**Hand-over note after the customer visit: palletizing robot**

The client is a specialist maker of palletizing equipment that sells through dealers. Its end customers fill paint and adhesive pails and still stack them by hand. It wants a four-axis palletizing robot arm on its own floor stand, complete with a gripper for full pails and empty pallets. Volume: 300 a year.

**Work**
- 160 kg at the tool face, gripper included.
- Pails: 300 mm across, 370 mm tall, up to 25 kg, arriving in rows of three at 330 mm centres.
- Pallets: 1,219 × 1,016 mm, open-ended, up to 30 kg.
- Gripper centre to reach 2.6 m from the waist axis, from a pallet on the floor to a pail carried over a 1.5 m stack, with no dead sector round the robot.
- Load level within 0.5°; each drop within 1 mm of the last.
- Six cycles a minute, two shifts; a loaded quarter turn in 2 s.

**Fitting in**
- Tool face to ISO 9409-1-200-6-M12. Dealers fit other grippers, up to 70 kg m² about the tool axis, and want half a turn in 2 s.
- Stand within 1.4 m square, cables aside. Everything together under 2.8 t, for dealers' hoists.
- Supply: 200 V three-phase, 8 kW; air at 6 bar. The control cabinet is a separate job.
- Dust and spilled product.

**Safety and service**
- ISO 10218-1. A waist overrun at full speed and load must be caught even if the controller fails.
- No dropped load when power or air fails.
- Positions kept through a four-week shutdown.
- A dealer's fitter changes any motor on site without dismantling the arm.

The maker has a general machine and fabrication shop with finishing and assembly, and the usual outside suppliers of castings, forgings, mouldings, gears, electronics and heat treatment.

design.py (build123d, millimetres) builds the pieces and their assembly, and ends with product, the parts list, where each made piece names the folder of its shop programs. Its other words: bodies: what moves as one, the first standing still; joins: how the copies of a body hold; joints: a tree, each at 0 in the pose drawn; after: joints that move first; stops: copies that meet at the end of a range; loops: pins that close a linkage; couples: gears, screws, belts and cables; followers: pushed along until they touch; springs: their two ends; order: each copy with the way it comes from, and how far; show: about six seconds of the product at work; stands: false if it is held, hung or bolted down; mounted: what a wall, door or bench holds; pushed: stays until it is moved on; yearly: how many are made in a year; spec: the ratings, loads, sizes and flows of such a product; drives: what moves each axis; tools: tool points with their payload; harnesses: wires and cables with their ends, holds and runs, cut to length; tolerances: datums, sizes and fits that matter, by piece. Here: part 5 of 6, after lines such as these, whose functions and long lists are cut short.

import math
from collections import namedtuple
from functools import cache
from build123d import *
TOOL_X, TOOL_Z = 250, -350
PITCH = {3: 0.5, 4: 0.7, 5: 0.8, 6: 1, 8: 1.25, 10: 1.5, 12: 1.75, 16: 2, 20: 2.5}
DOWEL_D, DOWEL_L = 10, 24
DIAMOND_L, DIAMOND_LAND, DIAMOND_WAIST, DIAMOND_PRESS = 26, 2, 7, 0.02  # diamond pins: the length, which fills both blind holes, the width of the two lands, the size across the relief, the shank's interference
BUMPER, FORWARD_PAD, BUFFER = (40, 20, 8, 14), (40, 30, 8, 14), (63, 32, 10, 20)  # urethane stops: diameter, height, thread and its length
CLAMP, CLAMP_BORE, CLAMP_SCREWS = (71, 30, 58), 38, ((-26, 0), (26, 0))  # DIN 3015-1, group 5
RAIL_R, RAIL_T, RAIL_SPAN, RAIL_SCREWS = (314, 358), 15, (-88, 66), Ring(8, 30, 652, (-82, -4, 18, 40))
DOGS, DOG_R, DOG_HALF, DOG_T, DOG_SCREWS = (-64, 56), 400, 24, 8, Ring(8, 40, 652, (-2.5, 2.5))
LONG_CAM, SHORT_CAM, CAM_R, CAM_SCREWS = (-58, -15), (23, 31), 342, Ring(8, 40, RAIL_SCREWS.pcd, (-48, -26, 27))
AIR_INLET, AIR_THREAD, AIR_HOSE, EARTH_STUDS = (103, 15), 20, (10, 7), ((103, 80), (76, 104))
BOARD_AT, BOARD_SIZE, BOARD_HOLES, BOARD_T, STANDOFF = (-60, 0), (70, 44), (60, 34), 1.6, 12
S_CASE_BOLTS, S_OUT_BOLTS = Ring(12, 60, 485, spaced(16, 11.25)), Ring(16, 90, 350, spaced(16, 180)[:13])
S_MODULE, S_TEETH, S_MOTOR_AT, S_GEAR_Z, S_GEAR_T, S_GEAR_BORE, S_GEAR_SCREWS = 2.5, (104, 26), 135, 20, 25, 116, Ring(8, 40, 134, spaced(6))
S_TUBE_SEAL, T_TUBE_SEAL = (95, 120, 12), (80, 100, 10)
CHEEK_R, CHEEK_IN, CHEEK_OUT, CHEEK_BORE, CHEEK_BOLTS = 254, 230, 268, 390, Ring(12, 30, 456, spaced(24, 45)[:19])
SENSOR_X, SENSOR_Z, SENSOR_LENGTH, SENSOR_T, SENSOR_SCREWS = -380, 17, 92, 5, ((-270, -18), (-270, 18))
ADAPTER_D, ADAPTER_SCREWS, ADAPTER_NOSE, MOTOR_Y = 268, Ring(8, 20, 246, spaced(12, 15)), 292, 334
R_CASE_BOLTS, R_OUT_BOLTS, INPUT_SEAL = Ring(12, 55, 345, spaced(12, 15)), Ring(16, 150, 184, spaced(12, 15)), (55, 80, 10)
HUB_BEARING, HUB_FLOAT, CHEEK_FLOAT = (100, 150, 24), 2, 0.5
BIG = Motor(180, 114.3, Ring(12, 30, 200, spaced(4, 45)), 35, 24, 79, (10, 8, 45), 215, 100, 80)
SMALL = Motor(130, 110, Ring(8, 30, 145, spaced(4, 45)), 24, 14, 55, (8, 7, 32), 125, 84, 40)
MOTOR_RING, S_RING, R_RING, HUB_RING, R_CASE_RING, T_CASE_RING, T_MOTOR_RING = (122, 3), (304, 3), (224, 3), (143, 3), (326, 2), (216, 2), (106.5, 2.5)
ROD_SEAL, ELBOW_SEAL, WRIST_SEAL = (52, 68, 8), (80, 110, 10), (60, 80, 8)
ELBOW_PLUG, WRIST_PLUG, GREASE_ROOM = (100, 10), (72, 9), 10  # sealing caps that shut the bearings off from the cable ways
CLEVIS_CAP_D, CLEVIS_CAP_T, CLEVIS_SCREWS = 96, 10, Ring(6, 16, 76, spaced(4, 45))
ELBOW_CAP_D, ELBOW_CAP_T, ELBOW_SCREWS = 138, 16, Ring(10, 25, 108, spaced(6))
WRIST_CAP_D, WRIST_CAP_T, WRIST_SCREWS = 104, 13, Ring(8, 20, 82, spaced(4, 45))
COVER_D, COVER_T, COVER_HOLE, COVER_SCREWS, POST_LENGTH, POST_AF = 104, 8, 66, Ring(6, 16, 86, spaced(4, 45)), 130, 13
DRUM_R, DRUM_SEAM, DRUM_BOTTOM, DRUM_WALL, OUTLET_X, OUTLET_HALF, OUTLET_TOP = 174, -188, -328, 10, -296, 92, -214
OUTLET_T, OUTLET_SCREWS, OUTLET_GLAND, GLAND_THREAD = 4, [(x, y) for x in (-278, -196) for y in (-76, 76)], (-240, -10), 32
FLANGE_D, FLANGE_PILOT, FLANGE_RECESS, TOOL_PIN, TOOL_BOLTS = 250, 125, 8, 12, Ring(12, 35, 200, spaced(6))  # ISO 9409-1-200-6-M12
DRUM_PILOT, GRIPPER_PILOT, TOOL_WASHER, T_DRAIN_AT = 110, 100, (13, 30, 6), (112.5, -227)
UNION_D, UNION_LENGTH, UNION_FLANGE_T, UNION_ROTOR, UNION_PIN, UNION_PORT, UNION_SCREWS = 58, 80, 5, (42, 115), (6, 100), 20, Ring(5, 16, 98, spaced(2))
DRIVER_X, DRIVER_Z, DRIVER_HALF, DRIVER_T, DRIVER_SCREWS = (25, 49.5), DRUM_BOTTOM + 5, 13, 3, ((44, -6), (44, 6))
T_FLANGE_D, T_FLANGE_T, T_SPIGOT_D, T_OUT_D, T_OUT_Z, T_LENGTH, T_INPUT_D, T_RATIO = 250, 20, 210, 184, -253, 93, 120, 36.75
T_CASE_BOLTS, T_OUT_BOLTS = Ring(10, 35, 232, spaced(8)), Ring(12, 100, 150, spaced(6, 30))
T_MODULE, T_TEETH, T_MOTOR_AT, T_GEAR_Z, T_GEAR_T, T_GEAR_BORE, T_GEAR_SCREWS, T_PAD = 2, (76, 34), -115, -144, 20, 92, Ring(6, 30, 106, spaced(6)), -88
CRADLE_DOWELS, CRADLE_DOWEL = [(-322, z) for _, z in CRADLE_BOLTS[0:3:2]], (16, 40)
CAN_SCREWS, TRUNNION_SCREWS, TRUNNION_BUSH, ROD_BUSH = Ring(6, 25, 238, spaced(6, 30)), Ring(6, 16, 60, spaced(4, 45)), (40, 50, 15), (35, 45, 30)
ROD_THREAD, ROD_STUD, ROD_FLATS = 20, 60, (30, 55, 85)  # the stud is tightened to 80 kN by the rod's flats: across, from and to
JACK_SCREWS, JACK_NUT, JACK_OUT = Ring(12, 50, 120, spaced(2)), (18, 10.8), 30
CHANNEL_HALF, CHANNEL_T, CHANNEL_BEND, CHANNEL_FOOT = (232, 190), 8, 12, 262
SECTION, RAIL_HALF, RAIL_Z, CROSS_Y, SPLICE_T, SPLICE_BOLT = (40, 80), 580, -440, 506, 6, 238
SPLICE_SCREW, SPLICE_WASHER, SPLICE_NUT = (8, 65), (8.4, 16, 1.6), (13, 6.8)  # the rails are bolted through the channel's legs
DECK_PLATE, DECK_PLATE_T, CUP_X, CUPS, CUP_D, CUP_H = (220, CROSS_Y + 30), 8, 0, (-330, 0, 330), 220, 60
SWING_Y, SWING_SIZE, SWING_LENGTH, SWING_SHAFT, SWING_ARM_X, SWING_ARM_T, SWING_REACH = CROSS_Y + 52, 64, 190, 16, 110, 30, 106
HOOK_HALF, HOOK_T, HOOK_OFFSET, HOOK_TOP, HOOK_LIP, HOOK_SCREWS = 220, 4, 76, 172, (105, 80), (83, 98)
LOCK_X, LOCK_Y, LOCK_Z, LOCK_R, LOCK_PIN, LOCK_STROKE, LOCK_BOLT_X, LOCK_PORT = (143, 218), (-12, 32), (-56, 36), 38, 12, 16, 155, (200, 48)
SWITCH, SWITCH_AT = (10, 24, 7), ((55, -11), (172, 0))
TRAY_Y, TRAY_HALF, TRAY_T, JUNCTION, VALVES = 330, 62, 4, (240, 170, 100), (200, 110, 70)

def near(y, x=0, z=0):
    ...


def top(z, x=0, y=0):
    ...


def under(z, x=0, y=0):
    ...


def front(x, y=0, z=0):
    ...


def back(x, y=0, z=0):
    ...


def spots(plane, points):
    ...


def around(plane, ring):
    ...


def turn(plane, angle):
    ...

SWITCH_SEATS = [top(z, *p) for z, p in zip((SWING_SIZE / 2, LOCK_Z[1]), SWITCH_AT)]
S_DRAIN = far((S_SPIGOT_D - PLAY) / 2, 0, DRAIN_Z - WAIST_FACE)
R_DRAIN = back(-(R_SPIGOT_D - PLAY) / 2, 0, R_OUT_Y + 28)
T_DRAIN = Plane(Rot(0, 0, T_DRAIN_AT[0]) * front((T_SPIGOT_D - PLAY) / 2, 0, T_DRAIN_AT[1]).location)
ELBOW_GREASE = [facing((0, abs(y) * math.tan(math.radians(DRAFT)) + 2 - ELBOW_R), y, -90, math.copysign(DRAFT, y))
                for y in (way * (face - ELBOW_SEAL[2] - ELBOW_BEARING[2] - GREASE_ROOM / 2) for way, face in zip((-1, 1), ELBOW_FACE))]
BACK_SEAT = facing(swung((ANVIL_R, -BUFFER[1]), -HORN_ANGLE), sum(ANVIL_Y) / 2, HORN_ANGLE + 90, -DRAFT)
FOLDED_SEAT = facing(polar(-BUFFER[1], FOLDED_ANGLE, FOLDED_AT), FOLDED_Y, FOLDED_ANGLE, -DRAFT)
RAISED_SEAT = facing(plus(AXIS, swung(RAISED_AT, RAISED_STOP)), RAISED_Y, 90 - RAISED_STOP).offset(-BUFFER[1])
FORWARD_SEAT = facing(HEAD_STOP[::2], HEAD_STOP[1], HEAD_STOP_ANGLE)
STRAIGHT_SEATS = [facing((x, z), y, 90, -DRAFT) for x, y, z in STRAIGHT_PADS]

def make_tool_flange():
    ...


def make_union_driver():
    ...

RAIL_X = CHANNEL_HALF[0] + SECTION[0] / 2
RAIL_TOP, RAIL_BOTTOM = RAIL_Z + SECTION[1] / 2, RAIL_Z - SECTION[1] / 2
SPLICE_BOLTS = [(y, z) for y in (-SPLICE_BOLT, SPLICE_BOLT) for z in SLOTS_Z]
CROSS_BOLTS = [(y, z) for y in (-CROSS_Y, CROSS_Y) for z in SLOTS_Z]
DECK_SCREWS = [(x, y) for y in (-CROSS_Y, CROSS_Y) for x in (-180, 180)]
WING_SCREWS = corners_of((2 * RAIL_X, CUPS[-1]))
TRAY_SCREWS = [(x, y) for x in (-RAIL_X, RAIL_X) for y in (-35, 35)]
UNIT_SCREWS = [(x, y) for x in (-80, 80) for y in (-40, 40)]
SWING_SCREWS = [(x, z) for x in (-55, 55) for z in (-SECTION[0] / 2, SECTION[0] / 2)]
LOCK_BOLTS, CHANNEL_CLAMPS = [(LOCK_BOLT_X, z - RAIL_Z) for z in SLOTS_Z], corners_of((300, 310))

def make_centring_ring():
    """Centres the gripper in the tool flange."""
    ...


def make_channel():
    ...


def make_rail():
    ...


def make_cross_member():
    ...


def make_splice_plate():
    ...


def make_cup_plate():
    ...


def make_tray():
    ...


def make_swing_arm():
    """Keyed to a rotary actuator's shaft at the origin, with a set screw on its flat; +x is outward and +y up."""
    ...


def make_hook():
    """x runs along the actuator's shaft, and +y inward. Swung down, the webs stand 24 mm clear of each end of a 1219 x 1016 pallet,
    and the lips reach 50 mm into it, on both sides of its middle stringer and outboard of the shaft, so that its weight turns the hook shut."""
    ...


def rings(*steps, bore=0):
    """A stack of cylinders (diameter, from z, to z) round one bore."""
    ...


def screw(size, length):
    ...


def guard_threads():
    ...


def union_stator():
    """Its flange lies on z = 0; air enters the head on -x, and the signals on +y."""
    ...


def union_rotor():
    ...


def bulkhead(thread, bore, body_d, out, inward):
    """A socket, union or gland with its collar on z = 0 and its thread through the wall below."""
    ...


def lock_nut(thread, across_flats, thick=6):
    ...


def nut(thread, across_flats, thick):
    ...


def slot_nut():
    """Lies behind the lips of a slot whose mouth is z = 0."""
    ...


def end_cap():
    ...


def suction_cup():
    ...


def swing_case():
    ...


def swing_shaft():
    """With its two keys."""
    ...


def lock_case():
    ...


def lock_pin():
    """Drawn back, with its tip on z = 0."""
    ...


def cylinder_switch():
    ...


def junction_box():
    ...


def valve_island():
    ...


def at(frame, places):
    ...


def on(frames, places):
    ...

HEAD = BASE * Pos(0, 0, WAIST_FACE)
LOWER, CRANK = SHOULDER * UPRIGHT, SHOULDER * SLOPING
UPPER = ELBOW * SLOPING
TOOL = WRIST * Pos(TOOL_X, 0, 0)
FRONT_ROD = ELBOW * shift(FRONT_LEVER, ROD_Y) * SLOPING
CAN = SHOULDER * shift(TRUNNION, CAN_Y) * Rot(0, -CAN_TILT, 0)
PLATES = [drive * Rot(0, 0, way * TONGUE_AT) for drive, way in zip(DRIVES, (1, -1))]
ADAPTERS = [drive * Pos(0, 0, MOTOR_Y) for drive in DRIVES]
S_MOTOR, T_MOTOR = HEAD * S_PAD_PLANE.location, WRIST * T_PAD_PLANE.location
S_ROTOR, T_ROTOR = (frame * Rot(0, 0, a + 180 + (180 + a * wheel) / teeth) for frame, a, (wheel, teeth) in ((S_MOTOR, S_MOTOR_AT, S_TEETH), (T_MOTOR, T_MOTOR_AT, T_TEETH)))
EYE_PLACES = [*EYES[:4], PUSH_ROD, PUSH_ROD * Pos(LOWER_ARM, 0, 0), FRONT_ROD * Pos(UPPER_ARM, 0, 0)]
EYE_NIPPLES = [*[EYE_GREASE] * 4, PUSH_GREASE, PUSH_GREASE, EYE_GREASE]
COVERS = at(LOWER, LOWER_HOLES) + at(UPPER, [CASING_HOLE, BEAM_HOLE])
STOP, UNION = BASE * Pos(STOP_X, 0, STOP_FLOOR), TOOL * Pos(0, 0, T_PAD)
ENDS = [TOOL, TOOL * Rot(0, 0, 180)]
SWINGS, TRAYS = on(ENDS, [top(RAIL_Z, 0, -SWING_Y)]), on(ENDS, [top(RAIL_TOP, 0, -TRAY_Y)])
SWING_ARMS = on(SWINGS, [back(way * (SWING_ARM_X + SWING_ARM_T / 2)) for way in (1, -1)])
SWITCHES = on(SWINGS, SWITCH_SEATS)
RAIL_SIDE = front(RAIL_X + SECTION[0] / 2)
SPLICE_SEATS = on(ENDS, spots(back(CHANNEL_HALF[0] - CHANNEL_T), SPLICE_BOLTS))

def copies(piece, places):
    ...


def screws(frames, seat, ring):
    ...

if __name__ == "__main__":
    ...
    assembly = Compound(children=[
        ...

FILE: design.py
        TOOL * Pos(*OUTLET_GLAND, OUTLET_TOP + OUTLET_T) * bulkhead(GLAND_THREAD, 23, 33, 24, 12),  # Conduit gland-1
        TOOL * Pos(*OUTLET_GLAND, OUTLET_TOP) * lock_nut(GLAND_THREAD, 38),  # Gland nut-1
        TOOL * Pos(0, 0, TOOL_Z) * make_tool_flange(),  # Tool flange-1
        *screws([TOOL], under(TOOL_Z + 13), T_OUT_BOLTS),  # Wrist output bolt
        UNION * union_stator(),  # Rotary union-1
        UNION * union_rotor(),  # Union rotor-1
        *screws([UNION], top(UNION_FLANGE_T), UNION_SCREWS),  # Union screw
        TOOL * make_union_driver(),  # Union driver-1
        *copies(screw(4, 10), at(TOOL, spots(top(DRIVER_Z + DRIVER_T), DRIVER_SCREWS))),  # Driver screw
        TOOL * Pos(0, TOOL_BOLTS.pcd / 2, TOOL_Z - CHANNEL_T) * rings((TOOL_PIN, 0, DOWEL_L)),  # Tool dowel-1

        TOOL * make_channel(),  # Gripper channel-1
        TOOL * Pos(0, 0, TOOL_Z) * make_centring_ring(),  # Centring ring-1
        *copies(rings((TOOL_WASHER[1], 0, TOOL_WASHER[2]), bore=TOOL_WASHER[0]), at(TOOL, around(under(TOOL_Z - CHANNEL_T), TOOL_BOLTS))),  # Tool washer
        *screws([TOOL], under(TOOL_Z - CHANNEL_T - TOOL_WASHER[2]), TOOL_BOLTS),  # Tool bolt
        *copies(make_rail(), [end * Pos(RAIL_X, 0, RAIL_Z) * Rot(0, 0, 90) for end in ENDS]),  # Gripper rail
        *copies(make_splice_plate(), on(ENDS, spots(RAIL_SIDE, [(0, RAIL_Z)]))),  # Splice plate
        *copies(screw(*SPLICE_SCREW), on(ENDS, spots(RAIL_SIDE.offset(SPLICE_T), SPLICE_BOLTS))),  # Splice bolt
        *copies(rings((SPLICE_WASHER[1], 0, SPLICE_WASHER[2]), bore=SPLICE_WASHER[0]), SPLICE_SEATS),  # Splice washer
        *copies(nut(SPLICE_SCREW[0], *SPLICE_NUT), [seat * Pos(0, 0, SPLICE_WASHER[2]) for seat in SPLICE_SEATS]),  # Splice nut
        *copies(make_cross_member(), on(ENDS, [top(RAIL_Z, 0, -CROSS_Y)])),  # Cross member
        *copies(rings((16, 0, 1.6), bore=8.4), on(ENDS, spots(RAIL_SIDE, CROSS_BOLTS))),  # Cross member washer
        *copies(screw(8, 60), on(ENDS, spots(RAIL_SIDE.offset(1.6), CROSS_BOLTS))),  # Cross member bolt
        *copies(end_cap(), on(ENDS, [near(-RAIL_HALF, x, RAIL_Z) for x in (-RAIL_X, RAIL_X)])),  # Rail cap
        TOOL * Pos(0, 0, RAIL_BOTTOM - DECK_PLATE_T) * make_cup_plate(),  # Cup plate-1
        *copies(screw(8, 20), at(TOOL, spots(under(RAIL_BOTTOM - DECK_PLATE_T), DECK_SCREWS + WING_SCREWS))),  # Cup plate screw
        *copies(suction_cup(), [TOOL * Pos(CUP_X, y, RAIL_BOTTOM - DECK_PLATE_T) for y in CUPS]),  # Suction cup
        *copies(lock_nut(20, 30, 9), at(TOOL, [under(RAIL_BOTTOM, CUP_X, y) for y in CUPS])),  # Cup nut
        *copies(make_tray(), TRAYS),  # Tray
        *copies(screw(8, 16), on(TRAYS, spots(top(TRAY_T), TRAY_SCREWS))),  # Tray screw
        TRAYS[0] * Pos(0, 0, TRAY_T) * junction_box(),  # Junction box-1
        TRAYS[1] * Pos(0, 0, TRAY_T) * valve_island(),  # Valve island-1
        *copies(screw(6, 12), on(TRAYS, spots(under(0), UNIT_SCREWS))),  # Unit screw
        *copies(slot_nut(), on(TRAYS, [turn(p, 90) for p in spots(top(0), TRAY_SCREWS)]) + at(TOOL, spots(under(RAIL_BOTTOM), DECK_SCREWS))
                + on(SWINGS, spots(near(SWING_SIZE / 2), SWING_SCREWS)) + at(TOOL, [turn(p, 90) for p in spots(under(RAIL_BOTTOM), WING_SCREWS)])
                + on(SWINGS, spots(near(SWING_SIZE / 2), LOCK_BOLTS))),  # Slot nut
        *copies(swing_case(), SWINGS),  # Rotary actuator
        *copies(swing_shaft(), SWINGS),  # Actuator shaft
        *copies(screw(8, 75), on(SWINGS, spots(near(-SWING_SIZE / 2), SWING_SCREWS))),  # Actuator bolt
        *copies(make_swing_arm(), SWING_ARMS),  # Swing arm
        *copies(rings((5, -12, -11), (8, -11, 0)), on(SWING_ARMS, [near(-11 - SWING_SHAFT / 2)])),  # Set screw
        *copies(make_hook(), SWINGS),  # Pallet hook
        *copies(screw(6, 16), on(SWING_ARMS, [back(-HOOK_OFFSET - HOOK_T, y) for y in HOOK_SCREWS])),  # Hook screw
        *copies(lock_case(), SWINGS),  # Hook lock
        *copies(lock_pin(), on(SWINGS, [front(LOCK_X[0], 0, -LOCK_R)])),  # Lock pin
        *copies(screw(8, 55), on(SWINGS, spots(near(LOCK_Y[0]), LOCK_BOLTS))),  # Lock bolt
        *copies(cylinder_switch(), SWITCHES),  # Cylinder switch
        *copies(screw(3, 12), on(SWITCHES, [top(SWITCH[2])])),  # Switch screw
    ])


# The product

BLUE, GREY, DARK, BLACK, ORANGE = "#0b5fb4 paint", "#55565a paint", "#4a4543 paint", "black paint", "#f2601c paint"
# The ductile iron is GJS-500-7. The A356 castings go to a heat treater for T6 before they are machined; their process sheets leave that out
IRON, DUCTILE, A356, PLATE, SHEET = "cast iron", "ductile iron", "aluminium A356", "mild steel S235", "steel DC01"
C45, ALLOY, GEAR_STEEL, EXTRUSION, ALU_SHEET = "steel C45", "alloy steel 42CrMo4", "case-hardening steel 16MnCr5", "aluminium 6063-T6", "aluminium 5052-H32"
MADE = [
    (PLATE, DARK, "Pedestal sole, Pedestal side, Pedestal corner, Pedestal table"),
    (IRON, GREY, "Base"), (IRON, BLUE, "Counterweight"), (PLATE, GREY, "Connector plate, Battery hatch"), (PLATE, "#b8322a paint", "Cam rail"), (PLATE, "zinc steel", "Zone dog, Harness bracket, Sensor bracket"),
    ("FR4", "green plastic", "Battery board"), (GEAR_STEEL, "steel", "Waist gear, Waist pinion, Wrist gear, Wrist pinion"), (PLATE, "blackened steel", "Waist cable tube, Wrist cable tube"),
    (DUCTILE, BLUE, "Turning head, Shoulder plate, Lower arm, Crank, Push rod, Rear levelling rod, Elbow casing, Balancer cradle, Balancer can"),
    (A356, BLUE, "Upper arm, Triangle, Front levelling rod, Wrist housing, Tool drum"),
    (C45, BLUE, "Motor adapter, Rod cap, Clevis sleeve, Triangle cap, Balancer eye"),
    (ALLOY, BLUE, "Clevis pin, Trunnion pin, Near elbow shaft, Far elbow shaft, Wrist shaft"), (ALLOY, "blackened steel", "Rod pin"),
    (C45, "blackened steel", "Spring plate, Tool flange"), ("hardened shaft steel", "steel", "Balancer rod"), ("spring steel", BLACK, "Balancer spring, Inner spring"),
    (C45, "steel", "Rod spacer, Triangle spacer"), ("stainless steel 304", "steel", "Elbow shim, Wrist shim"),
    (PLATE, BLUE, "Service cover, Balancer lid, Outlet cover"), (SHEET, BLACK, "Plug guard, User plate"), (PLATE, ORANGE, "Pallet hook"),
    (EXTRUSION, "aluminium", "Gripper rail, Cross member"), (ALU_SHEET, "aluminium", "Gripper channel, Splice plate, Tray"), (ALU_SHEET, BLACK, "Cup plate"),
    ("aluminium 6061-T6", "aluminium", "Swing arm"), ("structural steel S355", "zinc steel", "Stop block, Stop keeper"), ("structural steel S355", BLUE, "Collar strip"),
    (PLATE, "zinc steel", "Union driver"), (C45, "blackened steel", "Centring ring, Rod guide, Balancer cap"),
    (PLATE, "zinc steel", "Crush tube, Clamp bracket, Long cam strip, Short cam strip"), (SHEET, BLACK, "Guard apron"),
]
SCREWS = {
    "Base bolt": (20, 60), "Cam rail screw": RAIL_SCREWS, "Dog screw": DOG_SCREWS, "Connector plate screw": (6, 16), "Earth screw": (6, 6), "Board screw": (3, 6), "Battery screw": (4, 6),
    "Waist case bolt": S_CASE_BOLTS, "Waist gear screw": S_GEAR_SCREWS, "Waist output bolt": S_OUT_BOLTS, "Bracket screw": (8, 16), "Motor bolt": BIG.bolts, "Pinion screw": (8, 25),
    "Cheek bolt": CHEEK_BOLTS, "Shoulder case bolt": R_CASE_BOLTS, "Shoulder output bolt": R_OUT_BOLTS, "Adapter screw": ADAPTER_SCREWS, "Guard screw": (6, 12),
    "Counterweight bolt": (16, 140), "Rod pin bolt": (12, 100), "Clevis screw": CLEVIS_SCREWS, "Clevis bolt": (12, 35), "Cradle bolt": (16, 55), "Balancer lid screw": CAN_SCREWS,
    "Trunnion screw": TRUNNION_SCREWS, "Spring plate bolt": (ROD_THREAD, 45), "Collar bolt": (10, 50), "Elbow screw": ELBOW_SCREWS, "Triangle bolt": (16, 40), "Cover screw": COVER_SCREWS,
    "Wrist shaft screw": WRIST_SCREWS, "Wrist case bolt": T_CASE_BOLTS, "Wrist gear screw": T_GEAR_SCREWS, "Wrist motor bolt": SMALL.bolts, "Outlet screw": (5, 16),
    "Wrist output bolt": T_OUT_BOLTS, "Tool bolt": TOOL_BOLTS, "Splice bolt": SPLICE_SCREW, "Cross member bolt": (8, 60), "Cup plate screw": (8, 20), "Tray screw": (8, 16),
    "Unit screw": (6, 12), "Actuator bolt": (8, 75), "Hook screw": (6, 16), "Grease plug": (8, 10), "User plate screw": (5, 12), "Socket screw": (4, 10), "Hatch screw": (5, 10),
    "Union screw": UNION_SCREWS, "Driver screw": (4, 10), "Lock bolt": (8, 55), "Rod pad screw": (6, 10), "Crush tube screw": (8, 55), "Keeper screw": (12, 35),
    "Clamp bracket screw": (8, 16), "Clamp screw": (6, 65), "Jacking screw": JACK_SCREWS, "Switch screw": (3, 12), "Cam strip screw": CAM_SCREWS, "Apron screw": (6, 16), "Cover plug": (8, 8),
}


def threads(places, d, depth, male=False, pitch=None):
    return [{"male": male, "d": d, "pitch": pitch or PITCH[d], "from": list(p.origin), "to": list(p.offset(-depth).origin)} for p in places]


def unit(name, finish, grams, thread_list=None, material="steel C45"):
    return {"bought": name, "finish": finish, "material": material, "grams": grams, **({"threads": thread_list} if thread_list else {})}


MAIN_MOTOR = "AC servo motor 200 V 5.5 kW 35 N m 4000 rpm, 24 V brake, absolute encoder, shaft seal"
WRIST_MOTOR = "AC servo motor 200 V 1.3 kW 8.3 N m 4500 rpm, 24 V brake, absolute encoder, shaft seal"
WAIST_REDUCER = "hollow cycloidal reducer 4900 N m, 37.34:1, with main bearings and seals"
SHOULDER_REDUCER = "cycloidal reducer 4900 N m, 171:1, with main bearings, seal and input gear"
WRIST_REDUCER = "hollow cycloidal reducer 980 N m, 36.75:1, with main bearings and seals"
CONNECTOR = ("modular heavy-duty connector set 16 B, 690 V, coded socket and hood with levers, M40 gland, two earths, "
             "four modules of 2 poles 70 A for 14 to 22 mm2, 6 poles 16 A for 0.5 to 4 mm2 or 12 poles 10 A for 0.14 to 2.5 mm2")
ACTUATOR = "pneumatic rotary actuator 180 degrees 10 N m at 6 bar, magnetic piston"
LOCK = "pneumatic locking cylinder, 12 mm pin, 16 mm stroke, extended by its spring, magnetic piston"
ROTARY_UNION = "rotary union with slip ring, one air passage 8 mm 10 bar, 8 rings 24 V 2 A"
BOUGHT = {
    "Main motor": unit(MAIN_MOTOR, BLACK, 22000, threads(guard_threads(), 6, 14)),
    "Main rotor": unit(MAIN_MOTOR, "steel", 7500, threads([under(-BIG.reach)], 8, 22)),
    "Wrist motor": unit(WRIST_MOTOR, BLACK, 6500),
    "Wrist rotor": unit(WRIST_MOTOR, "steel", 2200, threads([under(-SMALL.reach)], 8, 22)),
    "Main key": unit("parallel key DIN 6885 A 10 x 8 x 45", "steel", 27),
    "Wrist key": unit("parallel key DIN 6885 A 8 x 7 x 32", "steel", 13),
    "Shaft end washer": unit("shaft end washer 9 x 44 x 5", "blackened steel", 57),
    "Waist reducer case": unit(WAIST_REDUCER, "steel", 45000, threads([S_DRAIN], 8, 12)),
    "Waist reducer output": unit(WAIST_REDUCER, "steel", 105000, threads(around(top(0), S_OUT_BOLTS), 16, 30)),
    "Waist reducer input": unit(WAIST_REDUCER, "steel", 8000, threads(around(top(S_GEAR_Z), S_GEAR_SCREWS), 8, 20)),
    "Shoulder reducer case": unit(SHOULDER_REDUCER, BLUE, 27000, threads([R_DRAIN], 8, 12)),
    "Shoulder reducer output": unit(SHOULDER_REDUCER, BLUE, 38000),
    "Shoulder reducer input": unit(SHOULDER_REDUCER, "steel", 1600),
    "Wrist reducer case": unit(WRIST_REDUCER, "steel", 6800, threads([T_DRAIN], 8, 12)),
    "Wrist reducer output": unit(WRIST_REDUCER, "steel", 11000, threads(around(under(T_OUT_Z), T_OUT_BOLTS), 12, 24)),
    "Wrist reducer input": unit(WRIST_REDUCER, "steel", 2400, threads(around(top(T_GEAR_Z), T_GEAR_SCREWS), 6, 15)),
    **{f"{where} bearing {ring}": unit(name, "steel", grams * share, material="bearing steel 100Cr6") for ring, share in (("cone", 0.6), ("cup", 0.4)) for where, name, grams in (
        ("Rod", "taper roller bearing 32008, 40 x 68 x 19", 270), ("Elbow", "taper roller bearing 32014, 70 x 110 x 25", 840), ("Wrist", "taper roller bearing 32010, 50 x 80 x 20", 370))},
    **{f"{where} seal": unit("radial shaft seal {} x {} x {}".format(*sizes), "black rubber", grams, material="rubber NBR")
       for where, sizes, grams in (("Input", INPUT_SEAL, 40), ("Rod", ROD_SEAL, 20), ("Elbow", ELBOW_SEAL, 70), ("Wrist", WRIST_SEAL, 30), ("Waist tube", S_TUBE_SEAL, 75), ("Wrist tube", T_TUBE_SEAL, 45))},
    **{f"{where} O-ring": unit(f"O-ring {d - cord:g} x {cord}", "black rubber", round(d * cord ** 2 / 315), material="rubber NBR") for where, (d, cord) in (
        ("Motor", MOTOR_RING), ("Waist", S_RING), ("Shoulder", R_RING), ("Hub", HUB_RING), ("Shoulder case", R_CASE_RING), ("Wrist case", T_CASE_RING), ("Wrist motor", T_MOTOR_RING))},
    **{f"Hub bearing {ring} ring": unit("sealed ball bearing 6020-2RS C4, 100 x 150 x 24", "steel", 630, material="bearing steel 100Cr6") for ring in ("inner", "outer")},
    **{f"{where} sealing cap": unit("rubber-covered end cap {} x {}".format(*sizes), "black rubber", grams, material="rubber NBR") for where, sizes, grams in (("Elbow", ELBOW_PLUG, 80), ("Wrist", WRIST_PLUG, 40))},
    "Grease nipple": unit("grease nipple M8", "zinc steel", 6, threads([top(0)], 8, 6, True)),
    "Eye nipple": unit("flush grease nipple DIN 3405 M6", "zinc steel", 2, threads([top(0)], 6, 6, True)),
    "Zone sensor": unit("inductive proximity sensor M18, 24 V, 8 mm range, M12 socket", "nickel", 70, threads([top(SENSOR_LENGTH - 10)], 18, SENSOR_LENGTH - 10, True, 1), "brass C360"),
    "Sensor nut": unit("lock nut M18 x 1", "nickel", 8, threads([top(0)], 18, 4, False, 1), "brass C360"),
    "User socket": unit("M12 panel socket, 4 poles, 60 V 4 A, with leads", "nickel", 22, threads([top(0)], 16, 11, True, 1.5), "brass C360"),
    "User socket nut": unit("lock nut M16 x 1.5", "nickel", 4, threads([top(0)], 16, 4, False, 1.5), "brass C360"),
    "Trunnion bush": unit("self-lubricating bronze bush with graphite plugs 40 x 50 x 15", "bronze", 85, material="phosphor bronze"),
    "Rod bush": unit("self-lubricating bronze bush with graphite plugs 35 x 45 x 30", "bronze", 150, material="phosphor bronze"),
    "Rod wiper": unit("metal-cased rod wiper 35 x 45 x 7", "black rubber", 12, material="rubber NBR"),
    "Stop pad": unit("urethane buffer 40 x 20 with M8 stud", "#b5523a plastic", 30, threads([top(0)], 8, 14, True), "TPU"),
    "Forward pad": unit("urethane buffer 40 x 30, 95 Shore A, with M8 stud", "#b5523a plastic", 45, threads([top(0)], *FORWARD_PAD[2:], True), "TPU"),
    "Buffer": unit("urethane buffer 63 x 32 with M10 stud", "black plastic", 150, threads([top(0)], *BUFFER[2:], True), "TPU"),
    "Harness clamp": unit(f"split cable clamp DIN 3015 with rubber lining, {CLAMP_BORE} mm", "black plastic", 75, material="PA6"),
    "Tool washer": unit("heavy washer DIN 7349 13 x 30 x 6", "blackened steel", 27),
    "Rotary union": unit(ROTARY_UNION, "aluminium", 520, material="aluminium 6061-T6"),
    "Union rotor": unit(ROTARY_UNION, "steel", 380),
    "Hook lock": unit(LOCK, "aluminium", 720, threads(SWITCH_SEATS[1:], 3, 6), "aluminium 6061-T6"),
    "Lock pin": unit(LOCK, "steel", 65),
    "Cylinder switch": unit("magnetic cylinder sensor, two-wire, 24 V 100 mA, with lead", "black plastic", 8, material="PA6"),
    "Eyebolt": unit("eyebolt M12", "zinc steel", 190, threads([top(0)], 12, 20, True)),
    "Tie post": unit("hexagon spacer M8 x 130", "zinc steel", 150, threads([top(0)], 8, 8, True)),
    "Standoff": unit("hexagon spacer M3 x 12, male and female", "brass", 2, threads([top(0)], 3, 4, True) + threads([top(STANDOFF)], 3, 7), "brass C360"),
    "Socket": unit(CONNECTOR, "#9aa0a0 paint", 240, material="aluminium A380"),
    "Cable plug": unit(CONNECTOR, "#3a3c3e paint", 420, material="aluminium A380"),
    "Air union": unit("push-in bulkhead union M20 for 10 mm hose", "brass", 70, threads([top(0)], AIR_THREAD, 22, True, 1), "brass C360"),
    "Air union nut": unit("lock nut M20 x 1", "brass", 10, threads([top(0)], AIR_THREAD, 6, False, 1), "brass C360"),

    "Conduit gland": unit("conduit gland M32 with cable grip", "black plastic", 25, threads([top(0)], GLAND_THREAD, 12, True, 1.5), "PA6"),
    "Gland nut": unit("lock nut M32 x 1.5", "black plastic", 4, threads([top(0)], GLAND_THREAD, 6, False, 1.5), "PA6"),
    "Battery pack": unit("primary lithium battery pack 3.6 V 4 Ah with fuse and lead", "black plastic", 55, material="ABS"),
    "Rail cap": unit("end cap with ribbed pegs for 40 x 80 section", "black plastic", 12, material="PA6"),
    "Slot nut": unit("T-slot nut M8 for 8 mm slot", "zinc steel", 14, threads([top(-4)], 8, 7.5)),
    "Suction cup": unit("suction plate 220 mm with M20 stem", "black rubber", 1100, threads([top(26)], 20, 26, True, 1.5), "aluminium 6061-T6"),
    "Cup nut": unit("lock nut M20 x 1.5", "zinc steel", 32, threads([top(0)], 20, 9, False, 1.5)),
    "Junction box": unit("junction box with 24 V terminals, IP65", "#9aa0a0 paint", 2200, threads(spots(under(0), UNIT_SCREWS), 6, 12)),
    "Valve island": unit("valve island 24 V 6 W with valves for hooks and locks, three vacuum ejectors, non-return valves and vacuum switch", "black plastic", 1900, threads(spots(under(0), UNIT_SCREWS), 6, 12), "aluminium 6061-T6"),
    "Rotary actuator": unit(ACTUATOR, "aluminium", 1500, threads(SWITCH_SEATS[:1], 3, 6), "aluminium 6061-T6"),
    "Actuator shaft": unit(ACTUATOR, "steel", 700),
    "Dowel": {"bought": f"ISO2338 {DOWEL_D}x{DOWEL_L}"},
    "Diamond pin": unit(f"diamond locating pin {DOWEL_D} x {DIAMOND_L}, hardened, with p6 press-fit shank", "steel", 12),
    "Tool dowel": {"bought": f"ISO2338 {TOOL_PIN}x{DOWEL_L}"},
    "Cradle dowel": {"bought": "ISO2338 {}x{}".format(*CRADLE_DOWEL)},
    "Balancer stud": unit(f"stud bolt DIN 976 M{ROD_THREAD} x {ROD_STUD}, class 10.9, rolled thread", "blackened steel", 125, threads([top(0)], ROD_THREAD, ROD_STUD, True), ALLOY),
    "Jacking nut": {"bought": f"ISO4032 M{JACK_SCREWS.size}"},
    "Apron nut": {"bought": "ISO4032 M6"},
    "Splice nut": {"bought": f"ISO4032 M{SPLICE_SCREW[0]}"},
    "Splice washer": {"bought": f"ISO7089 M{SPLICE_SCREW[0]}"},
    "Cross member washer": {"bought": "ISO7089 M8"},
    "Set screw": {"bought": "ISO4026 M8x12"},
}
PAINTED_OVER = ("Cheek bolt", "Adapter screw", "Clevis screw", "Elbow screw", "Wrist shaft screw", "Cover screw", "Cover plug", "Collar bolt", "Counterweight bolt",
                "Shoulder case bolt", "Rod pin bolt", "Clevis bolt", "Trunnion screw", "Balancer lid screw", "Cradle bolt", "Triangle bolt", "Outlet screw")


def some(name, *numbers):
    return [f"{name}-{k}" for k in numbers]


def batch(name, count, index=0):
    """The index-th set of count copies."""
    return some(name, *range(index * count + 1, (index + 1) * count + 1))


def firsts(names, number=1):
    return [f"{name}-{number}" for name in names.split(", ")]


def cups(k):
    return batch("Rod bearing cup", 2, k) + batch("Rod seal", 2, k)


def eye_set(*eye_numbers):
    return [name for k in eye_numbers for name in cups(k) + some("Eye nipple", k + 1)]


PIN_CAPS = ["Balancer cap-1", *batch("Rod cap", 3)]


def rod_pin_set(k):
    return firsts("Rod pin, Rod pin bolt, Rod spacer", k + 1) + [PIN_CAPS[k]] + batch("Rod bearing cone", 2, k)


def clevis_set(k):
    return firsts("Clevis pin, Clevis sleeve, Clevis bolt", k + 1) + batch("Clevis screw", 4, k) + batch("Rod bearing cone", 2, k + 4) + some("Rod spacer", k + 5)


def pivot_set(where):
    return [name for part in ("bearing cup", "seal", "sealing cap") for name in batch(f"{where} {part}", 2)]


def cover_set(k):
    return firsts("Service cover, Cover plug", k + 1) + batch("Cover screw", 4, k)


BODIES = {
    "base": ["Base-1"],
    "stop block": ["Stop block-1"],
    "head": firsts("Turning head, Waist reducer output, Waist cable tube, Harness bracket, Plug guard, Balancer cradle, Eyebolt, Sensor bracket, Zone sensor, Waist O-ring, Waist tube seal")
    + ["Forward pad-1", "Buffer-1", "Diamond pin-4", "Harness clamp-2", "Guard apron-1"] + batch("Clamp screw", 2, 1) + batch("Cradle dowel", 2) + batch("Apron screw", 4) + batch("Apron nut", 4)
    + some("Shoulder O-ring", 3, 4) + batch("Shoulder case O-ring", 2)
    + batch("Waist output bolt", 13) + batch("Bracket screw", 4) + batch("Sensor nut", 2) + batch("Grease nipple", 3) + some("Grease plug", 2, 3) + batch("Motor O-ring", 3)
    + batch("Main motor", 3) + batch("Motor bolt", 12) + batch("Shoulder plate", 2) + batch("Cheek bolt", 38) + batch("Shoulder reducer case", 2) + batch("Shoulder case bolt", 24)
    + batch("Motor adapter", 2) + batch("Input seal", 2) + batch("Adapter screw", 24) + batch("Guard screw", 4) + batch("Cradle bolt", 6) + batch("Trunnion pin", 2)
    + batch("Trunnion screw", 8) + rod_pin_set(1),
    "waist gear": firsts("Waist gear, Waist reducer input") + batch("Waist gear screw", 6),
    "waist rotor": firsts("Main rotor, Main key, Waist pinion, Shaft end washer, Pinion screw"),
    "crank rotor": firsts("Main rotor, Main key", 2) + ["Shoulder reducer input-1"],
    "lower arm rotor": firsts("Main rotor, Main key", 3) + ["Shoulder reducer input-2"],
    "lower arm": firsts("Lower arm, Near elbow shaft, Far elbow shaft, Triangle spacer, Triangle cap, Triangle bolt") + firsts("Shoulder reducer output, Shoulder O-ring, Hub O-ring", 2)
    + batch("Shoulder output bolt", 12, 1) + batch("Elbow shim", 2) + batch("Elbow screw", 12) + batch("Elbow bearing cone", 4) + rod_pin_set(0) + cover_set(0) + cover_set(1)
    + batch("Stop pad", 2) + some("Buffer", 2, 3) + ["Diamond pin-6", "Hub bearing inner ring-1"],
    "crank": firsts("Crank, Counterweight, Shoulder reducer output, Shoulder O-ring, Hub O-ring, Hub bearing outer ring") + batch("Shoulder output bolt", 12) + batch("Counterweight bolt", 4)
    + ["Dowel-2"] + some("Diamond pin", 2, 5) + clevis_set(0),
    "push rod": ["Push rod-1"] + eye_set(4, 5),
    "upper arm": firsts("Elbow casing, Upper arm") + batch("Collar bolt", 8) + firsts("Dowel, Diamond pin", 3) + pivot_set("Elbow") + pivot_set("Wrist")
    + batch("Collar strip", 2) + some("Grease nipple", 5, 6) + clevis_set(1) + cover_set(2) + cover_set(3),
    "triangle": ["Triangle-1", "Grease nipple-7"] + some("Elbow seal", 3, 4) + some("Elbow bearing cup", 3, 4) + rod_pin_set(2) + rod_pin_set(3),
    "rear rod": ["Rear levelling rod-1"] + eye_set(1, 2),
    "front rod": ["Front levelling rod-1"] + eye_set(3, 6) + batch("Rod pad screw", 2),
    "balancer": firsts("Balancer can, Balancer lid, Rod guide, Rod wiper, Balancer spring, Inner spring") + batch("Balancer lid screw", 6) + batch("Trunnion bush", 2)
    + batch("Rod bush", 2) + batch("Jacking screw", 2) + batch("Jacking nut", 2),
    "balancer rod": firsts("Balancer rod, Spring plate, Spring plate bolt, Balancer stud, Balancer eye") + eye_set(0),
    "wrist": firsts("Wrist housing, Wrist reducer case, Wrist cable tube, Wrist motor, Wrist motor O-ring, Wrist case O-ring, User plate, Tie post, Rotary union") + ["Grease plug-4"]
    + some("Grease nipple", 4, 8, 9) + batch("Union screw", 2) + batch("Wrist shim", 2) + batch("Wrist shaft", 2) + batch("Wrist shaft screw", 8)
    + batch("Wrist bearing cone", 2) + batch("Wrist case bolt", 8) + batch("Wrist motor bolt", 4) + batch("User plate screw", 4) + batch("User socket", 3) + batch("User socket nut", 3) + clevis_set(2),
    "wrist gear": firsts("Wrist gear, Wrist reducer input") + batch("Wrist gear screw", 6),
    "wrist rotor": firsts("Wrist rotor, Wrist key, Wrist pinion") + firsts("Shaft end washer, Pinion screw", 2),
    "tool": firsts("Tool flange, Tool drum, Wrist reducer output, Wrist tube seal, Outlet cover, Conduit gland, Gland nut, Gripper channel, Cup plate, Junction box, Valve island") + some("Diamond pin", 7, 8)
    + firsts("Tool dowel, Centring ring, Union rotor, Union driver") + batch("Driver screw", 2) + batch("Tool washer", 6) + batch("Hook lock", 2) + batch("Lock bolt", 4)
    + batch("Cylinder switch", 4) + batch("Switch screw", 4)
    + batch("Outlet screw", 4) + batch("Wrist output bolt", 6) + batch("Tool bolt", 6) + batch("Gripper rail", 2) + batch("Splice plate", 2) + batch("Splice bolt", 8)
    + batch("Splice washer", 8) + batch("Splice nut", 8)
    + batch("Cross member", 2) + batch("Cross member bolt", 8) + batch("Rail cap", 4) + batch("Cup plate screw", 8) + batch("Suction cup", 3) + batch("Cup nut", 3) + batch("Tray", 2)
    + batch("Tray screw", 8) + batch("Unit screw", 8) + batch("Cross member washer", 8) + batch("Slot nut", 28) + batch("Rotary actuator", 2) + batch("Actuator bolt", 8),
    **{f"{end} hook": firsts("Actuator shaft, Pallet hook", k + 1) + batch("Swing arm", 2, k) + batch("Set screw", 2, k) + batch("Hook screw", 4, k) for k, end in enumerate(("near", "far"))},
    **{f"{end} lock": [f"Lock pin-{k + 1}"] for k, end in enumerate(("near", "far"))},
}

EYE_OWNERS = ["Balancer eye-1", "Rear levelling rod-1", "Rear levelling rod-1", "Front levelling rod-1", "Push rod-1", "Push rod-1", "Front levelling rod-1"]
PIN_OWNERS = firsts("Pedestal table, Crank, Elbow casing, Turning head, Crank, Lower arm, Tool drum, Tool flange")
PRESSED = [
    *((name, owner) for k, owner in enumerate(EYE_OWNERS) for name in cups(k)),
    *((name, "Elbow casing-1") for name in pivot_set("Elbow")),
    *((name, "Triangle-1") for name in some("Elbow bearing cup", 3, 4) + some("Elbow seal", 3, 4)),
    *((name, "Upper arm-1") for name in pivot_set("Wrist")),
    *((name, "Balancer can-1") for name in batch("Trunnion bush", 2) + ["Rod guide-1"]),
    *((name, "Rod guide-1") for name in batch("Rod bush", 2) + ["Rod wiper-1"]),
    *zip(batch("Input seal", 2), batch("Motor adapter", 2)),
    *zip(batch("Dowel", 3), PIN_OWNERS), *zip(batch("Diamond pin", 8), PIN_OWNERS),
    *((name, "Turning head-1") for name in batch("Cradle dowel", 2)),
    ("Tool dowel-1", "Tool flange-1"), ("Hub bearing outer ring-1", "Crank-1"),
    ("Waist cable tube-1", "Turning head-1"), ("Wrist cable tube-1", "Wrist housing-1"),
    ("Waist tube seal-1", "Waist reducer output-1"), ("Wrist tube seal-1", "Wrist reducer output-1"),
]
# MAG fillet welds
WELDED = [(panel, plate) for panel in batch("Pedestal side", 4) + batch("Pedestal corner", 4) for plate in ("Pedestal sole-1", "Pedestal table-1")]
WELDED += [(f"Pedestal corner-{k + 1}", f"Pedestal side-{(k + n) % 4 + 1}") for k in range(4) for n in (0, 1)]

UP, DOWN, NEAR, FAR, FRONT, BACK = [0, 0, 1], [0, 0, -1], [0, -1, 0], [0, 1, 0], [1, 0, 0], [-1, 0, 0]


def point(frame, x=0, y=0, z=0):
    return list((frame * Pos(x, y, z)).position)


def way(frame, x=0, y=0, z=0):
    return list((Vector(point(frame, x, y, z)) - frame.position).normalized())


def hinge(name, parent, child, frame, axis=FAR, limits=None, now=0):
    return {"name": name, "type": "hinge", "on": parent, "moves": child, "at": point(frame), "axis": axis, **({"range": [v - now for v in limits]} if limits else {})}


def put(names, source, travel):
    return {"put": [names] if isinstance(names, str) else names, "from": source, "travel": travel}


def group(name, first, *steps):
    return {"group": name, "steps": [{"put": [first] if isinstance(first, str) else first}, *steps]}


def opposite(source):
    return [-v for v in source]


def screw_in(name, frame, seat):
    return put(name, way(frame * seat.location, z=1), 30)


def fit_bearing(where, number, source):
    return put(firsts(f"{where} bearing cone, {where} bearing cup", number), source, 80)


def fit_eye(k):
    return [fit_bearing("Rod", 2 * k + 1, NEAR), put(f"Rod spacer-{k + 1}", FAR, 40), fit_bearing("Rod", 2 * k + 2, FAR),
            put(f"Rod seal-{2 * k + 1}", NEAR, 20), put(f"Rod seal-{2 * k + 2}", FAR, 20), screw_in(f"Eye nipple-{k + 1}", EYE_PLACES[k], EYE_NIPPLES[k])]


def fit_pivot(where):
    return [step for k, source in enumerate((NEAR, FAR), 1) for step in (put(f"{where} sealing cap-{k}", source, 70), fit_bearing(where, k, source), put(f"{where} seal-{k}", source, 30))]


def close_pin(k, source):
    return [put(PIN_CAPS[k], source, 40), put(f"Rod pin bolt-{k + 1}", source, 110)]


def fit_clevis(k):
    return [put(f"Clevis pin-{k + 1}", NEAR, 300), put(batch("Clevis screw", 4, k), NEAR, 200), put(f"Clevis sleeve-{k + 1}", FAR, 60), put(f"Clevis bolt-{k + 1}", FAR, 60)]


def fit_drive(k, source):
    name, motor = ("crank drive", "lower arm drive")[k], k + 2
    return [
        group(name, firsts("Shoulder reducer case, Shoulder reducer output, Shoulder reducer input", k + 1), put(f"Shoulder case O-ring-{k + 1}", source, 50), put(f"Shoulder plate-{k + 1}", source, 80),
              put(batch("Shoulder case bolt", 12, k), opposite(source), 120), put(firsts("Shoulder O-ring, Hub O-ring", k + 1), opposite(source), 20),
              screw_in(f"Grease plug-{motor}", PLATES[k], R_DRAIN)),
        put(f"@{name}", source, 200), put(batch("Shoulder output bolt", 12, k), source, 200), put(batch("Cheek bolt", 19, k), source, 90), put(f"Shoulder O-ring-{k + 3}", source, 30),
        group(f"{name} adapter", f"Motor adapter-{k + 1}", put(f"Input seal-{k + 1}", opposite(source), 30)), put(f"@{name} adapter", source, 60), put(batch("Adapter screw", 12, k), source, 50),
        group(f"{name} motor", firsts("Main motor, Main rotor", motor), put(f"Main key-{motor}", FRONT, 20), put(f"Motor O-ring-{motor}", opposite(source), 100)),
        put(f"Grease nipple-{motor}", source, 20), put(f"@{name} motor", source, 100), put(batch("Motor bolt", 4, k + 1), source, 260)]


def fit_cover(k):
    source = way(COVERS[k], z=1)
    return [put(f"Service cover-{k + 1}", source, 20), put([f"Cover plug-{k + 1}", *batch("Cover screw", 4, k)], source, 30)]


def fit_hook(k, source):
    return [group(f"hook {k + 1}", firsts("Rotary actuator, Actuator shaft", k + 1), *(put(f"Swing arm-{2 * k + n + 1}", way(SWINGS[k], 1 - 2 * n), 50) for n in (0, 1)),
                  put(batch("Set screw", 2, k), DOWN, 30), put(f"Pallet hook-{k + 1}", opposite(source), 40), put(batch("Hook screw", 4, k), opposite(source), 70)),
            put(f"@hook {k + 1}", source, 150), put(batch("Actuator bolt", 4, k), source, 100),
            put(firsts("Hook lock, Lock pin", k + 1), source, 80), put(batch("Lock bolt", 2, k), source, 80),
            put(batch("Cylinder switch", 2, k), UP, 20), put(batch("Switch screw", 2, k), UP, 20)]


ALONG_LOWER, ALONG_UPPER, ALONG_CAN = way(LOWER, 1), way(UPPER, 1), way(CAN, 1)
ORDER = [
    {"put": ["Pedestal sole-1"]},
    *(put(name, UP, 420) for name in batch("Pedestal side", 4) + batch("Pedestal corner", 4)),
    put("Pedestal table-1", UP, 60), put(firsts("Dowel, Diamond pin"), UP, 30),
    group("base clamp", "Clamp bracket-1", put("Harness clamp-1", BACK, 20), put(batch("Clamp screw", 2), BACK, 80)),
    group("base", "Base-1", put("@base clamp", DOWN, 100), put(batch("Clamp bracket screw", 2), DOWN, 40)), put("@base", UP, 60), put(batch("Base bolt", 8), UP, 80),
    put("Cam rail-1", UP, 30), put(batch("Cam rail screw", 4), UP, 50), put(batch("Zone dog", 2), UP, 30), put(batch("Dog screw", 4), UP, 60),
    put(firsts("Long cam strip, Short cam strip"), UP, 30), put(batch("Cam strip screw", 3), UP, 60),

    group("waist reducer", firsts("Waist reducer case, Waist reducer output, Waist reducer input"), put("Waist tube seal-1", DOWN, 30)),
    put("@waist reducer", UP, 220), put(batch("Waist case bolt", 16), UP, 140), put("Grease plug-1", FAR, 100),
    put("Waist gear-1", UP, 40), put(batch("Waist gear screw", 6), UP, 60), put("Waist O-ring-1", UP, 70),
    put(["Stop block-1", *batch("Crush tube", 2)], UP, 70), put(batch("Crush tube screw", 2), UP, 80), put("Stop keeper-1", UP, 40), put(batch("Keeper screw", 4), UP, 50),
    group("head", "Turning head-1", put("Waist cable tube-1", DOWN, 130), put("Diamond pin-4", DOWN, 40)), put("@head", UP, 240), put(batch("Waist output bolt", 13), UP, 130),
    group("mast", "Harness bracket-1", put("Harness clamp-2", NEAR, 20), put(batch("Clamp screw", 2, 1), NEAR, 80)), put("@mast", UP, 40),
    put("Grease nipple-1", UP, 40), screw_in("Forward pad-1", HEAD, FORWARD_SEAT), screw_in("Buffer-1", HEAD, RAISED_SEAT),
    group("sensor", "Zone sensor-1", put("Sensor nut-2", UP, 30), put("Sensor bracket-1", DOWN, 90), put("Sensor nut-1", DOWN, 80)), put("@sensor", UP, 90), put(batch("Bracket screw", 4), UP, 30),
    group("waist motor", firsts("Main motor, Main rotor"), put("Main key-1", way(S_ROTOR, 1), 20), put("Motor O-ring-1", DOWN, 100),
          put("Waist pinion-1", DOWN, 80), put("Shaft end washer-1", DOWN, 20), put("Pinion screw-1", DOWN, 40)),
    put("@waist motor", UP, 120), put(batch("Motor bolt", 4), UP, 250),
    put("Balancer cradle-1", FAR, 30), put(batch("Cradle bolt", 6), FAR, 70), put(batch("Cradle dowel", 2), FAR, 70), put("Eyebolt-1", UP, 40),

    group("balancer eye", "Balancer eye-1", *fit_eye(0), put("Balancer stud-1", opposite(ALONG_CAN), 40), put("Balancer rod-1", opposite(ALONG_CAN), 40)),
    group("rod guide", "Rod guide-1", put("Rod bush-1", ALONG_CAN, 60), put("Rod bush-2", opposite(ALONG_CAN), 50), put("Rod wiper-1", ALONG_CAN, 20)),
    *(group(f"jack {k}", f"Jacking screw-{k}", put(f"Jacking nut-{k}", ALONG_CAN, 50)) for k in (1, 2)),
    group("balancer", "Balancer can-1", put("Trunnion bush-1", NEAR, 30), put("Trunnion bush-2", FAR, 30), put("@rod guide", ALONG_CAN, 270),
          put("@balancer eye", ALONG_CAN, 660),
          *(put(name, opposite(ALONG_CAN), travel) for name, travel in (("Balancer spring-1", 660), ("Inner spring-1", 660), ("Spring plate-1", 80), ("Spring plate bolt-1", 90), ("Balancer lid-1", 20))),
          put(batch("Balancer lid screw", 6), opposite(ALONG_CAN), 40), *(put(f"@jack {k}", opposite(ALONG_CAN), 40) for k in (1, 2))),
    group("lower arm", "Lower arm-1", *(screw_in(name, LOWER, seat) for name, seat in zip(some("Buffer", 2, 3) + batch("Stop pad", 2), [BACK_SEAT, FOLDED_SEAT, *STRAIGHT_SEATS])),
          put(["Rod pin-1", "Diamond pin-6"], FAR, 40), put("@balancer", FAR, 70), *close_pin(0, FAR)),
    put("@lower arm", UP, 500),  # it and the crank hang from a crane until their reducers are bolted on
    *(step for k, source in enumerate((NEAR, FAR)) for step in (put(f"Trunnion pin-{k + 1}", source, 70), put(batch("Trunnion screw", 4, k), source, 40))),
    group("crank", "Crank-1", put(firsts("Hub bearing inner ring, Hub bearing outer ring"), FAR, 40), put("Diamond pin-5", NEAR, 30)),
    {"put": ["@crank"], "path": [[0, -HUB_BEARING[2] - 6, 0], [500 * v for v in way(LOWER, 0.4, 0, 1)]]}, *fit_drive(1, FAR), *fit_drive(0, NEAR),

    group("beam", "Upper arm-1", *fit_pivot("Wrist")),
    group("upper arm", "Elbow casing-1", *fit_pivot("Elbow"), put(firsts("Dowel, Diamond pin", 3), ALONG_UPPER, 30), put("@beam", ALONG_UPPER, 40),
          put(batch("Collar strip", 2), ALONG_UPPER, 30), put(batch("Collar bolt", 8), ALONG_UPPER, 70), *(screw_in(f"Grease nipple-{k}", UPPER, seat) for k, seat in enumerate(ELBOW_GREASE, 5))),
    put("@upper arm", ALONG_LOWER, 260), put("Elbow shim-1", NEAR, 20), put("Elbow shim-2", FAR, 20),
    put("Near elbow shaft-1", NEAR, 150), put("Far elbow shaft-1", FAR, 150), put(batch("Elbow screw", 6), NEAR, 50), put(batch("Elbow screw", 6, 1), FAR, 130),
    group("push rod", "Push rod-1", *fit_eye(4), *fit_eye(5)), put("@push rod", way(LOWER, z=1), 150), *fit_clevis(0), *fit_clevis(1),
    put(firsts("Dowel, Diamond pin", 2), opposite(ALONG_UPPER), 30), put("Counterweight-1", opposite(ALONG_UPPER), 40), put(batch("Counterweight bolt", 4), opposite(ALONG_UPPER), 290),
    group("triangle", "Triangle-1", fit_bearing("Elbow", 3, NEAR), put("Triangle spacer-1", FAR, 60), fit_bearing("Elbow", 4, FAR), put("Elbow seal-3", NEAR, 30), put("Elbow seal-4", FAR, 30),
          put("Grease nipple-7", DOWN, 30)),
    put("@triangle", FAR, 100), put("Triangle cap-1", FAR, 30), put("Triangle bolt-1", FAR, 60), put(some("Rod pin", 2, 3), FAR, 40), put("Rod pin-4", NEAR, 40),
    group("rear rod", "Rear levelling rod-1", *fit_eye(1), *fit_eye(2)), put("@rear rod", FAR, 70), *close_pin(1, FAR), *close_pin(2, FAR),
    group("front rod", "Front levelling rod-1", *fit_eye(3), *fit_eye(6), put(batch("Rod pad screw", 2), way(FRONT_ROD, z=1), 20)), put("@front rod", NEAR, 70), *close_pin(3, NEAR),

    group("wrist reducer", firsts("Wrist reducer case, Wrist reducer output, Wrist reducer input"), put("Wrist gear-1", UP, 30), put(batch("Wrist gear screw", 6), UP, 50),
          put("Wrist tube seal-1", DOWN, 30), put("Wrist case O-ring-1", UP, 80), screw_in("Grease plug-4", TOOL, T_DRAIN)),
    group("wrist motor", firsts("Wrist motor, Wrist rotor"), put("Wrist key-1", way(T_ROTOR, 1), 20), put("Wrist pinion-1", DOWN, 60), put("Shaft end washer-2", DOWN, 20), put("Pinion screw-2", DOWN, 40)),
    group("user plate", "User plate-1", put(batch("User socket", 3), FRONT, 30), put(batch("User socket nut", 3), BACK, 30)),
    group("wrist", "Wrist housing-1", put("Wrist cable tube-1", DOWN, 120), put("@wrist reducer", DOWN, 150), put(batch("Wrist case bolt", 8), DOWN, 100), put("Wrist motor O-ring-1", UP, 400),
          put(firsts("Rotary union, Union rotor"), UP, 400), put(batch("Union screw", 2), UP, 300),
          put("@wrist motor", UP, 400), put(batch("Wrist motor bolt", 4), UP, 300), put(["Tie post-1", "Grease nipple-4"], UP, 250),
          put("@user plate", FRONT, 40), put(batch("User plate screw", 4), FRONT, 30)),
    put("@wrist", way(UPPER, 1), 260), put("Wrist shim-1", NEAR, 20), put("Wrist shim-2", FAR, 20),
    put("Wrist shaft-1", NEAR, 140), put("Wrist shaft-2", FAR, 140), put(batch("Wrist shaft screw", 4), NEAR, 40), put(batch("Wrist shaft screw", 4, 1), FAR, 40),
    put("Grease nipple-8", NEAR, 20), put("Grease nipple-9", FAR, 20), *fit_clevis(2),
    group("drum", "Tool drum-1", put("Diamond pin-7", UP, 90)), put("@drum", DOWN, 90),
    group("flange", "Tool flange-1", put(["Diamond pin-8", "Union driver-1"], UP, 30), put(batch("Driver screw", 2), UP, 30), put("Tool dowel-1", DOWN, 40)),
    put("@flange", DOWN, 170), put(batch("Wrist output bolt", 6), DOWN, 130),
    group("outlet", "Outlet cover-1", put("Conduit gland-1", UP, 30), put("Gland nut-1", DOWN, 20)), put("@outlet", UP, 25), put(batch("Outlet screw", 4), UP, 25),
    *(step for k in range(4) for step in fit_cover(k)),
    group("connector plate", "Connector plate-1", put(batch("Socket", 3) + ["Air union-1"], BACK, 40), put(batch("Socket screw", 12), BACK, 50), put(["Air union nut-1", *batch("Earth screw", 2)], FRONT, 40)),
    group("hatch", "Battery hatch-1", put(batch("Standoff", 4), FRONT, 20), put("Battery board-1", FRONT, 20), put(batch("Board screw", 4), FRONT, 20),
          put("Battery pack-1", FRONT, 20), put(batch("Battery screw", 2), FRONT, 30)),
    put("@connector plate", BACK, 60), put(batch("Connector plate screw", 6), BACK, 30), put("@hatch", BACK, 45), put(batch("Hatch screw", 4), BACK, 30), put(batch("Cable plug", 3), BACK, 40),
    group("guard", "Plug guard-1", put("Guard apron-1", BACK, 20), put(batch("Apron screw", 4), BACK, 30), put(batch("Apron nut", 4), FRONT, 20)),
    put("@guard", BACK, 150), put(some("Guard screw", 1, 2), DOWN, 30), put(some("Guard screw", 3, 4), UP, 30),

    group("channel", "Gripper channel-1", put("Centring ring-1", UP, 20)), put("@channel", DOWN, 30), put(batch("Tool washer", 6), DOWN, 150), put(batch("Tool bolt", 6), DOWN, 150),
    *(group(f"cross member {k + 1}", f"Cross member-{k + 1}", put(some("Slot nut", 11 - 2 * k, 13 + 6 * k, 14 + 6 * k), BACK, 220), put(some("Slot nut", 12 - 2 * k, 15 + 2 * k, 16 + 2 * k), FRONT, 220),
            put(some("Slot nut", 25 + 2 * k, 26 + 2 * k), source, 110)) for k, source in enumerate((FRONT, BACK))),
    *(step for k, source in enumerate((FRONT, BACK)) for step in (put(f"Gripper rail-{k + 1}", source, 40), put(f"Splice plate-{k + 1}", source, 20), put(batch("Splice bolt", 4, k), source, 70))),
    *(put(batch(f"Splice {name}", 4, k), source, 20) for k, source in enumerate((BACK, FRONT)) for name in ("washer", "nut")),
    put("@cross member 1", DOWN, 100), put("@cross member 2", DOWN, 100),
    *(put(batch(f"Cross member {name}", 4, k), source, 80) for k, source in enumerate((FRONT, BACK)) for name in ("washer", "bolt")),
    put(some("Slot nut", 21, 23), FAR, 440), put(some("Slot nut", 22, 24), NEAR, 440),
    group("cups", "Cup plate-1", put(batch("Suction cup", 3), DOWN, 40), put(batch("Cup nut", 3), UP, 40)), put("@cups", DOWN, 50), put(batch("Cup plate screw", 8), DOWN, 90),
    *(step for k, (source, box) in enumerate(((NEAR, "Junction box-1"), (FAR, "Valve island-1"))) for step in (
        put(some("Slot nut", 4 * k + 2, 4 * k + 4), source, 320), put(some("Slot nut", 4 * k + 1, 4 * k + 3), source, 250), put(batch("Rail cap", 2, k), source, 30),
        group(f"tray {k + 1}", f"Tray-{k + 1}", put(box, UP, 20), put(batch("Unit screw", 4, k), DOWN, 30)), put(f"@tray {k + 1}", UP, 40), put(batch("Tray screw", 4, k), UP, 30),
        *fit_hook(k, source))),
]

# Electrics
#   Motors    four drivers on a 200 V link: S, L and U 39 A each (98 A peak) in 16 mm2, T 10 A (28 A peak) in 1.5 mm2, through two power sockets to M40 and M17 plugs
#   Brakes    24 V, 0.9 A each, from a relay for each axis, in the motors' plugs; the stop button drops the drivers' contactor and these relays
#   Encoders  5 V, 0.1 A each, data, and 3.6 V from the battery board that keeps their counts: three twisted pairs in one screen, from the signal socket to M12 plugs
#   I/O       24 V, fused at 2 A in the cabinet, in screened cables from the signal socket to the zone sensor, the three user sockets and, over the slip rings, the gripper's junction box and valve island
#   Air       6 bar in 7 mm bore through the bulkhead union and the rotary union to the valve island (0.5 bar lost at 300 Nl/min), and from there to three cups, two actuators and two locks

def end(copy, by, place, **more):
    return {"on": copy, "by": by, "at": point(place), "out": way(place, z=1), "row": way(place, 1), **more}


def hold(frame, at_point, along, **more):
    return {**more, "at": point(frame, *at_point), "along": way(frame, *along)}


def led(frame, *points):
    return [point(frame, *p) for p in points]


def sleeved(*via, cover="sleeve"):
    return {"via": list(via), "cover": cover}


def hose(start, finish, colour="black", size=(6, 4)):
    return {"kind": "{} PU hose {}x{}".format(colour, *size), "d": size[0], "from": start, "to": finish}


def screened(finish, d, after, cores, pins=range(1, 9), mm2=0.25):
    """A cable from the pins of the signal socket that follow the given one; its screen is clamped to that socket's frame."""
    return {"kind": f"{len(cores)}x{mm2} screened twisted robot cable", "d": d, "from": "signal", "to": finish,
            "cores": [[name, str(after + k), str(pin), colour, load] for k, (pin, (name, colour, load)) in enumerate(zip(pins, cores), 1)]}


def line(name, start, finish, via, cable, **more):
    return {"name": name, "ends": {"a": start, "b": finish}, "runs": [["a", *via, "b"]], "cables": [{**cable, "from": "a", "to": "b"}], **more}


MOTORS = {"S": ("Main motor-1", S_MOTOR, BIG), "U": ("Main motor-2", ADAPTERS[0], BIG), "L": ("Main motor-3", ADAPTERS[1], BIG), "T": ("Wrist motor-1", T_MOTOR, SMALL)}
POLES = {"arms": "heavy-duty 20", "turns": "heavy-duty 18", "signal": "heavy-duty 48"}
RATINGS = {"arms": {"amps": 70, "mm2": 22}, "turns": {"amps": 70, "mm2": 22}, "signal": {"amps": 10}}
# Phases, earth and brake. A power socket's first pins are its 70 A contacts, the next twelve its 10 A module, and the last two the earths of its frame;
# the wrist motor's thin phases have a module of six 16 A contacts in the second socket.
CONTACTS = {
    **{axis: [f"{socket}.{pin}" for pin in pins] for axis, (socket, *pins) in {"S": ("turns", 1, 2, 3, 17, 5, 6), "U": ("arms", 1, 2, 3, 19, 7, 8), "L": ("arms", 4, 5, 6, 20, 9, 10)}.items()},
    "T": ["T module.1", "T module.2", "T module.3", "T earth.1", "turns.7", "turns.8"],
}
# The far hook's two switches are wired in series with the near hook's, in the junction box; a pallet is lifted only with HOOKED and LOCKED
GRIPPER_IO = [("+24V", "brown", 0.8), ("0V", "blue", 0.8), ("VACUUM", "white", 0.2), ("HOOKS", "grey", 0.2), ("HOLDING", "black", 0.02), ("UNLOCK", "pink", 0.2),
              ("HOOKED", "green", 0.02), ("LOCKED", "yellow", 0.02)]
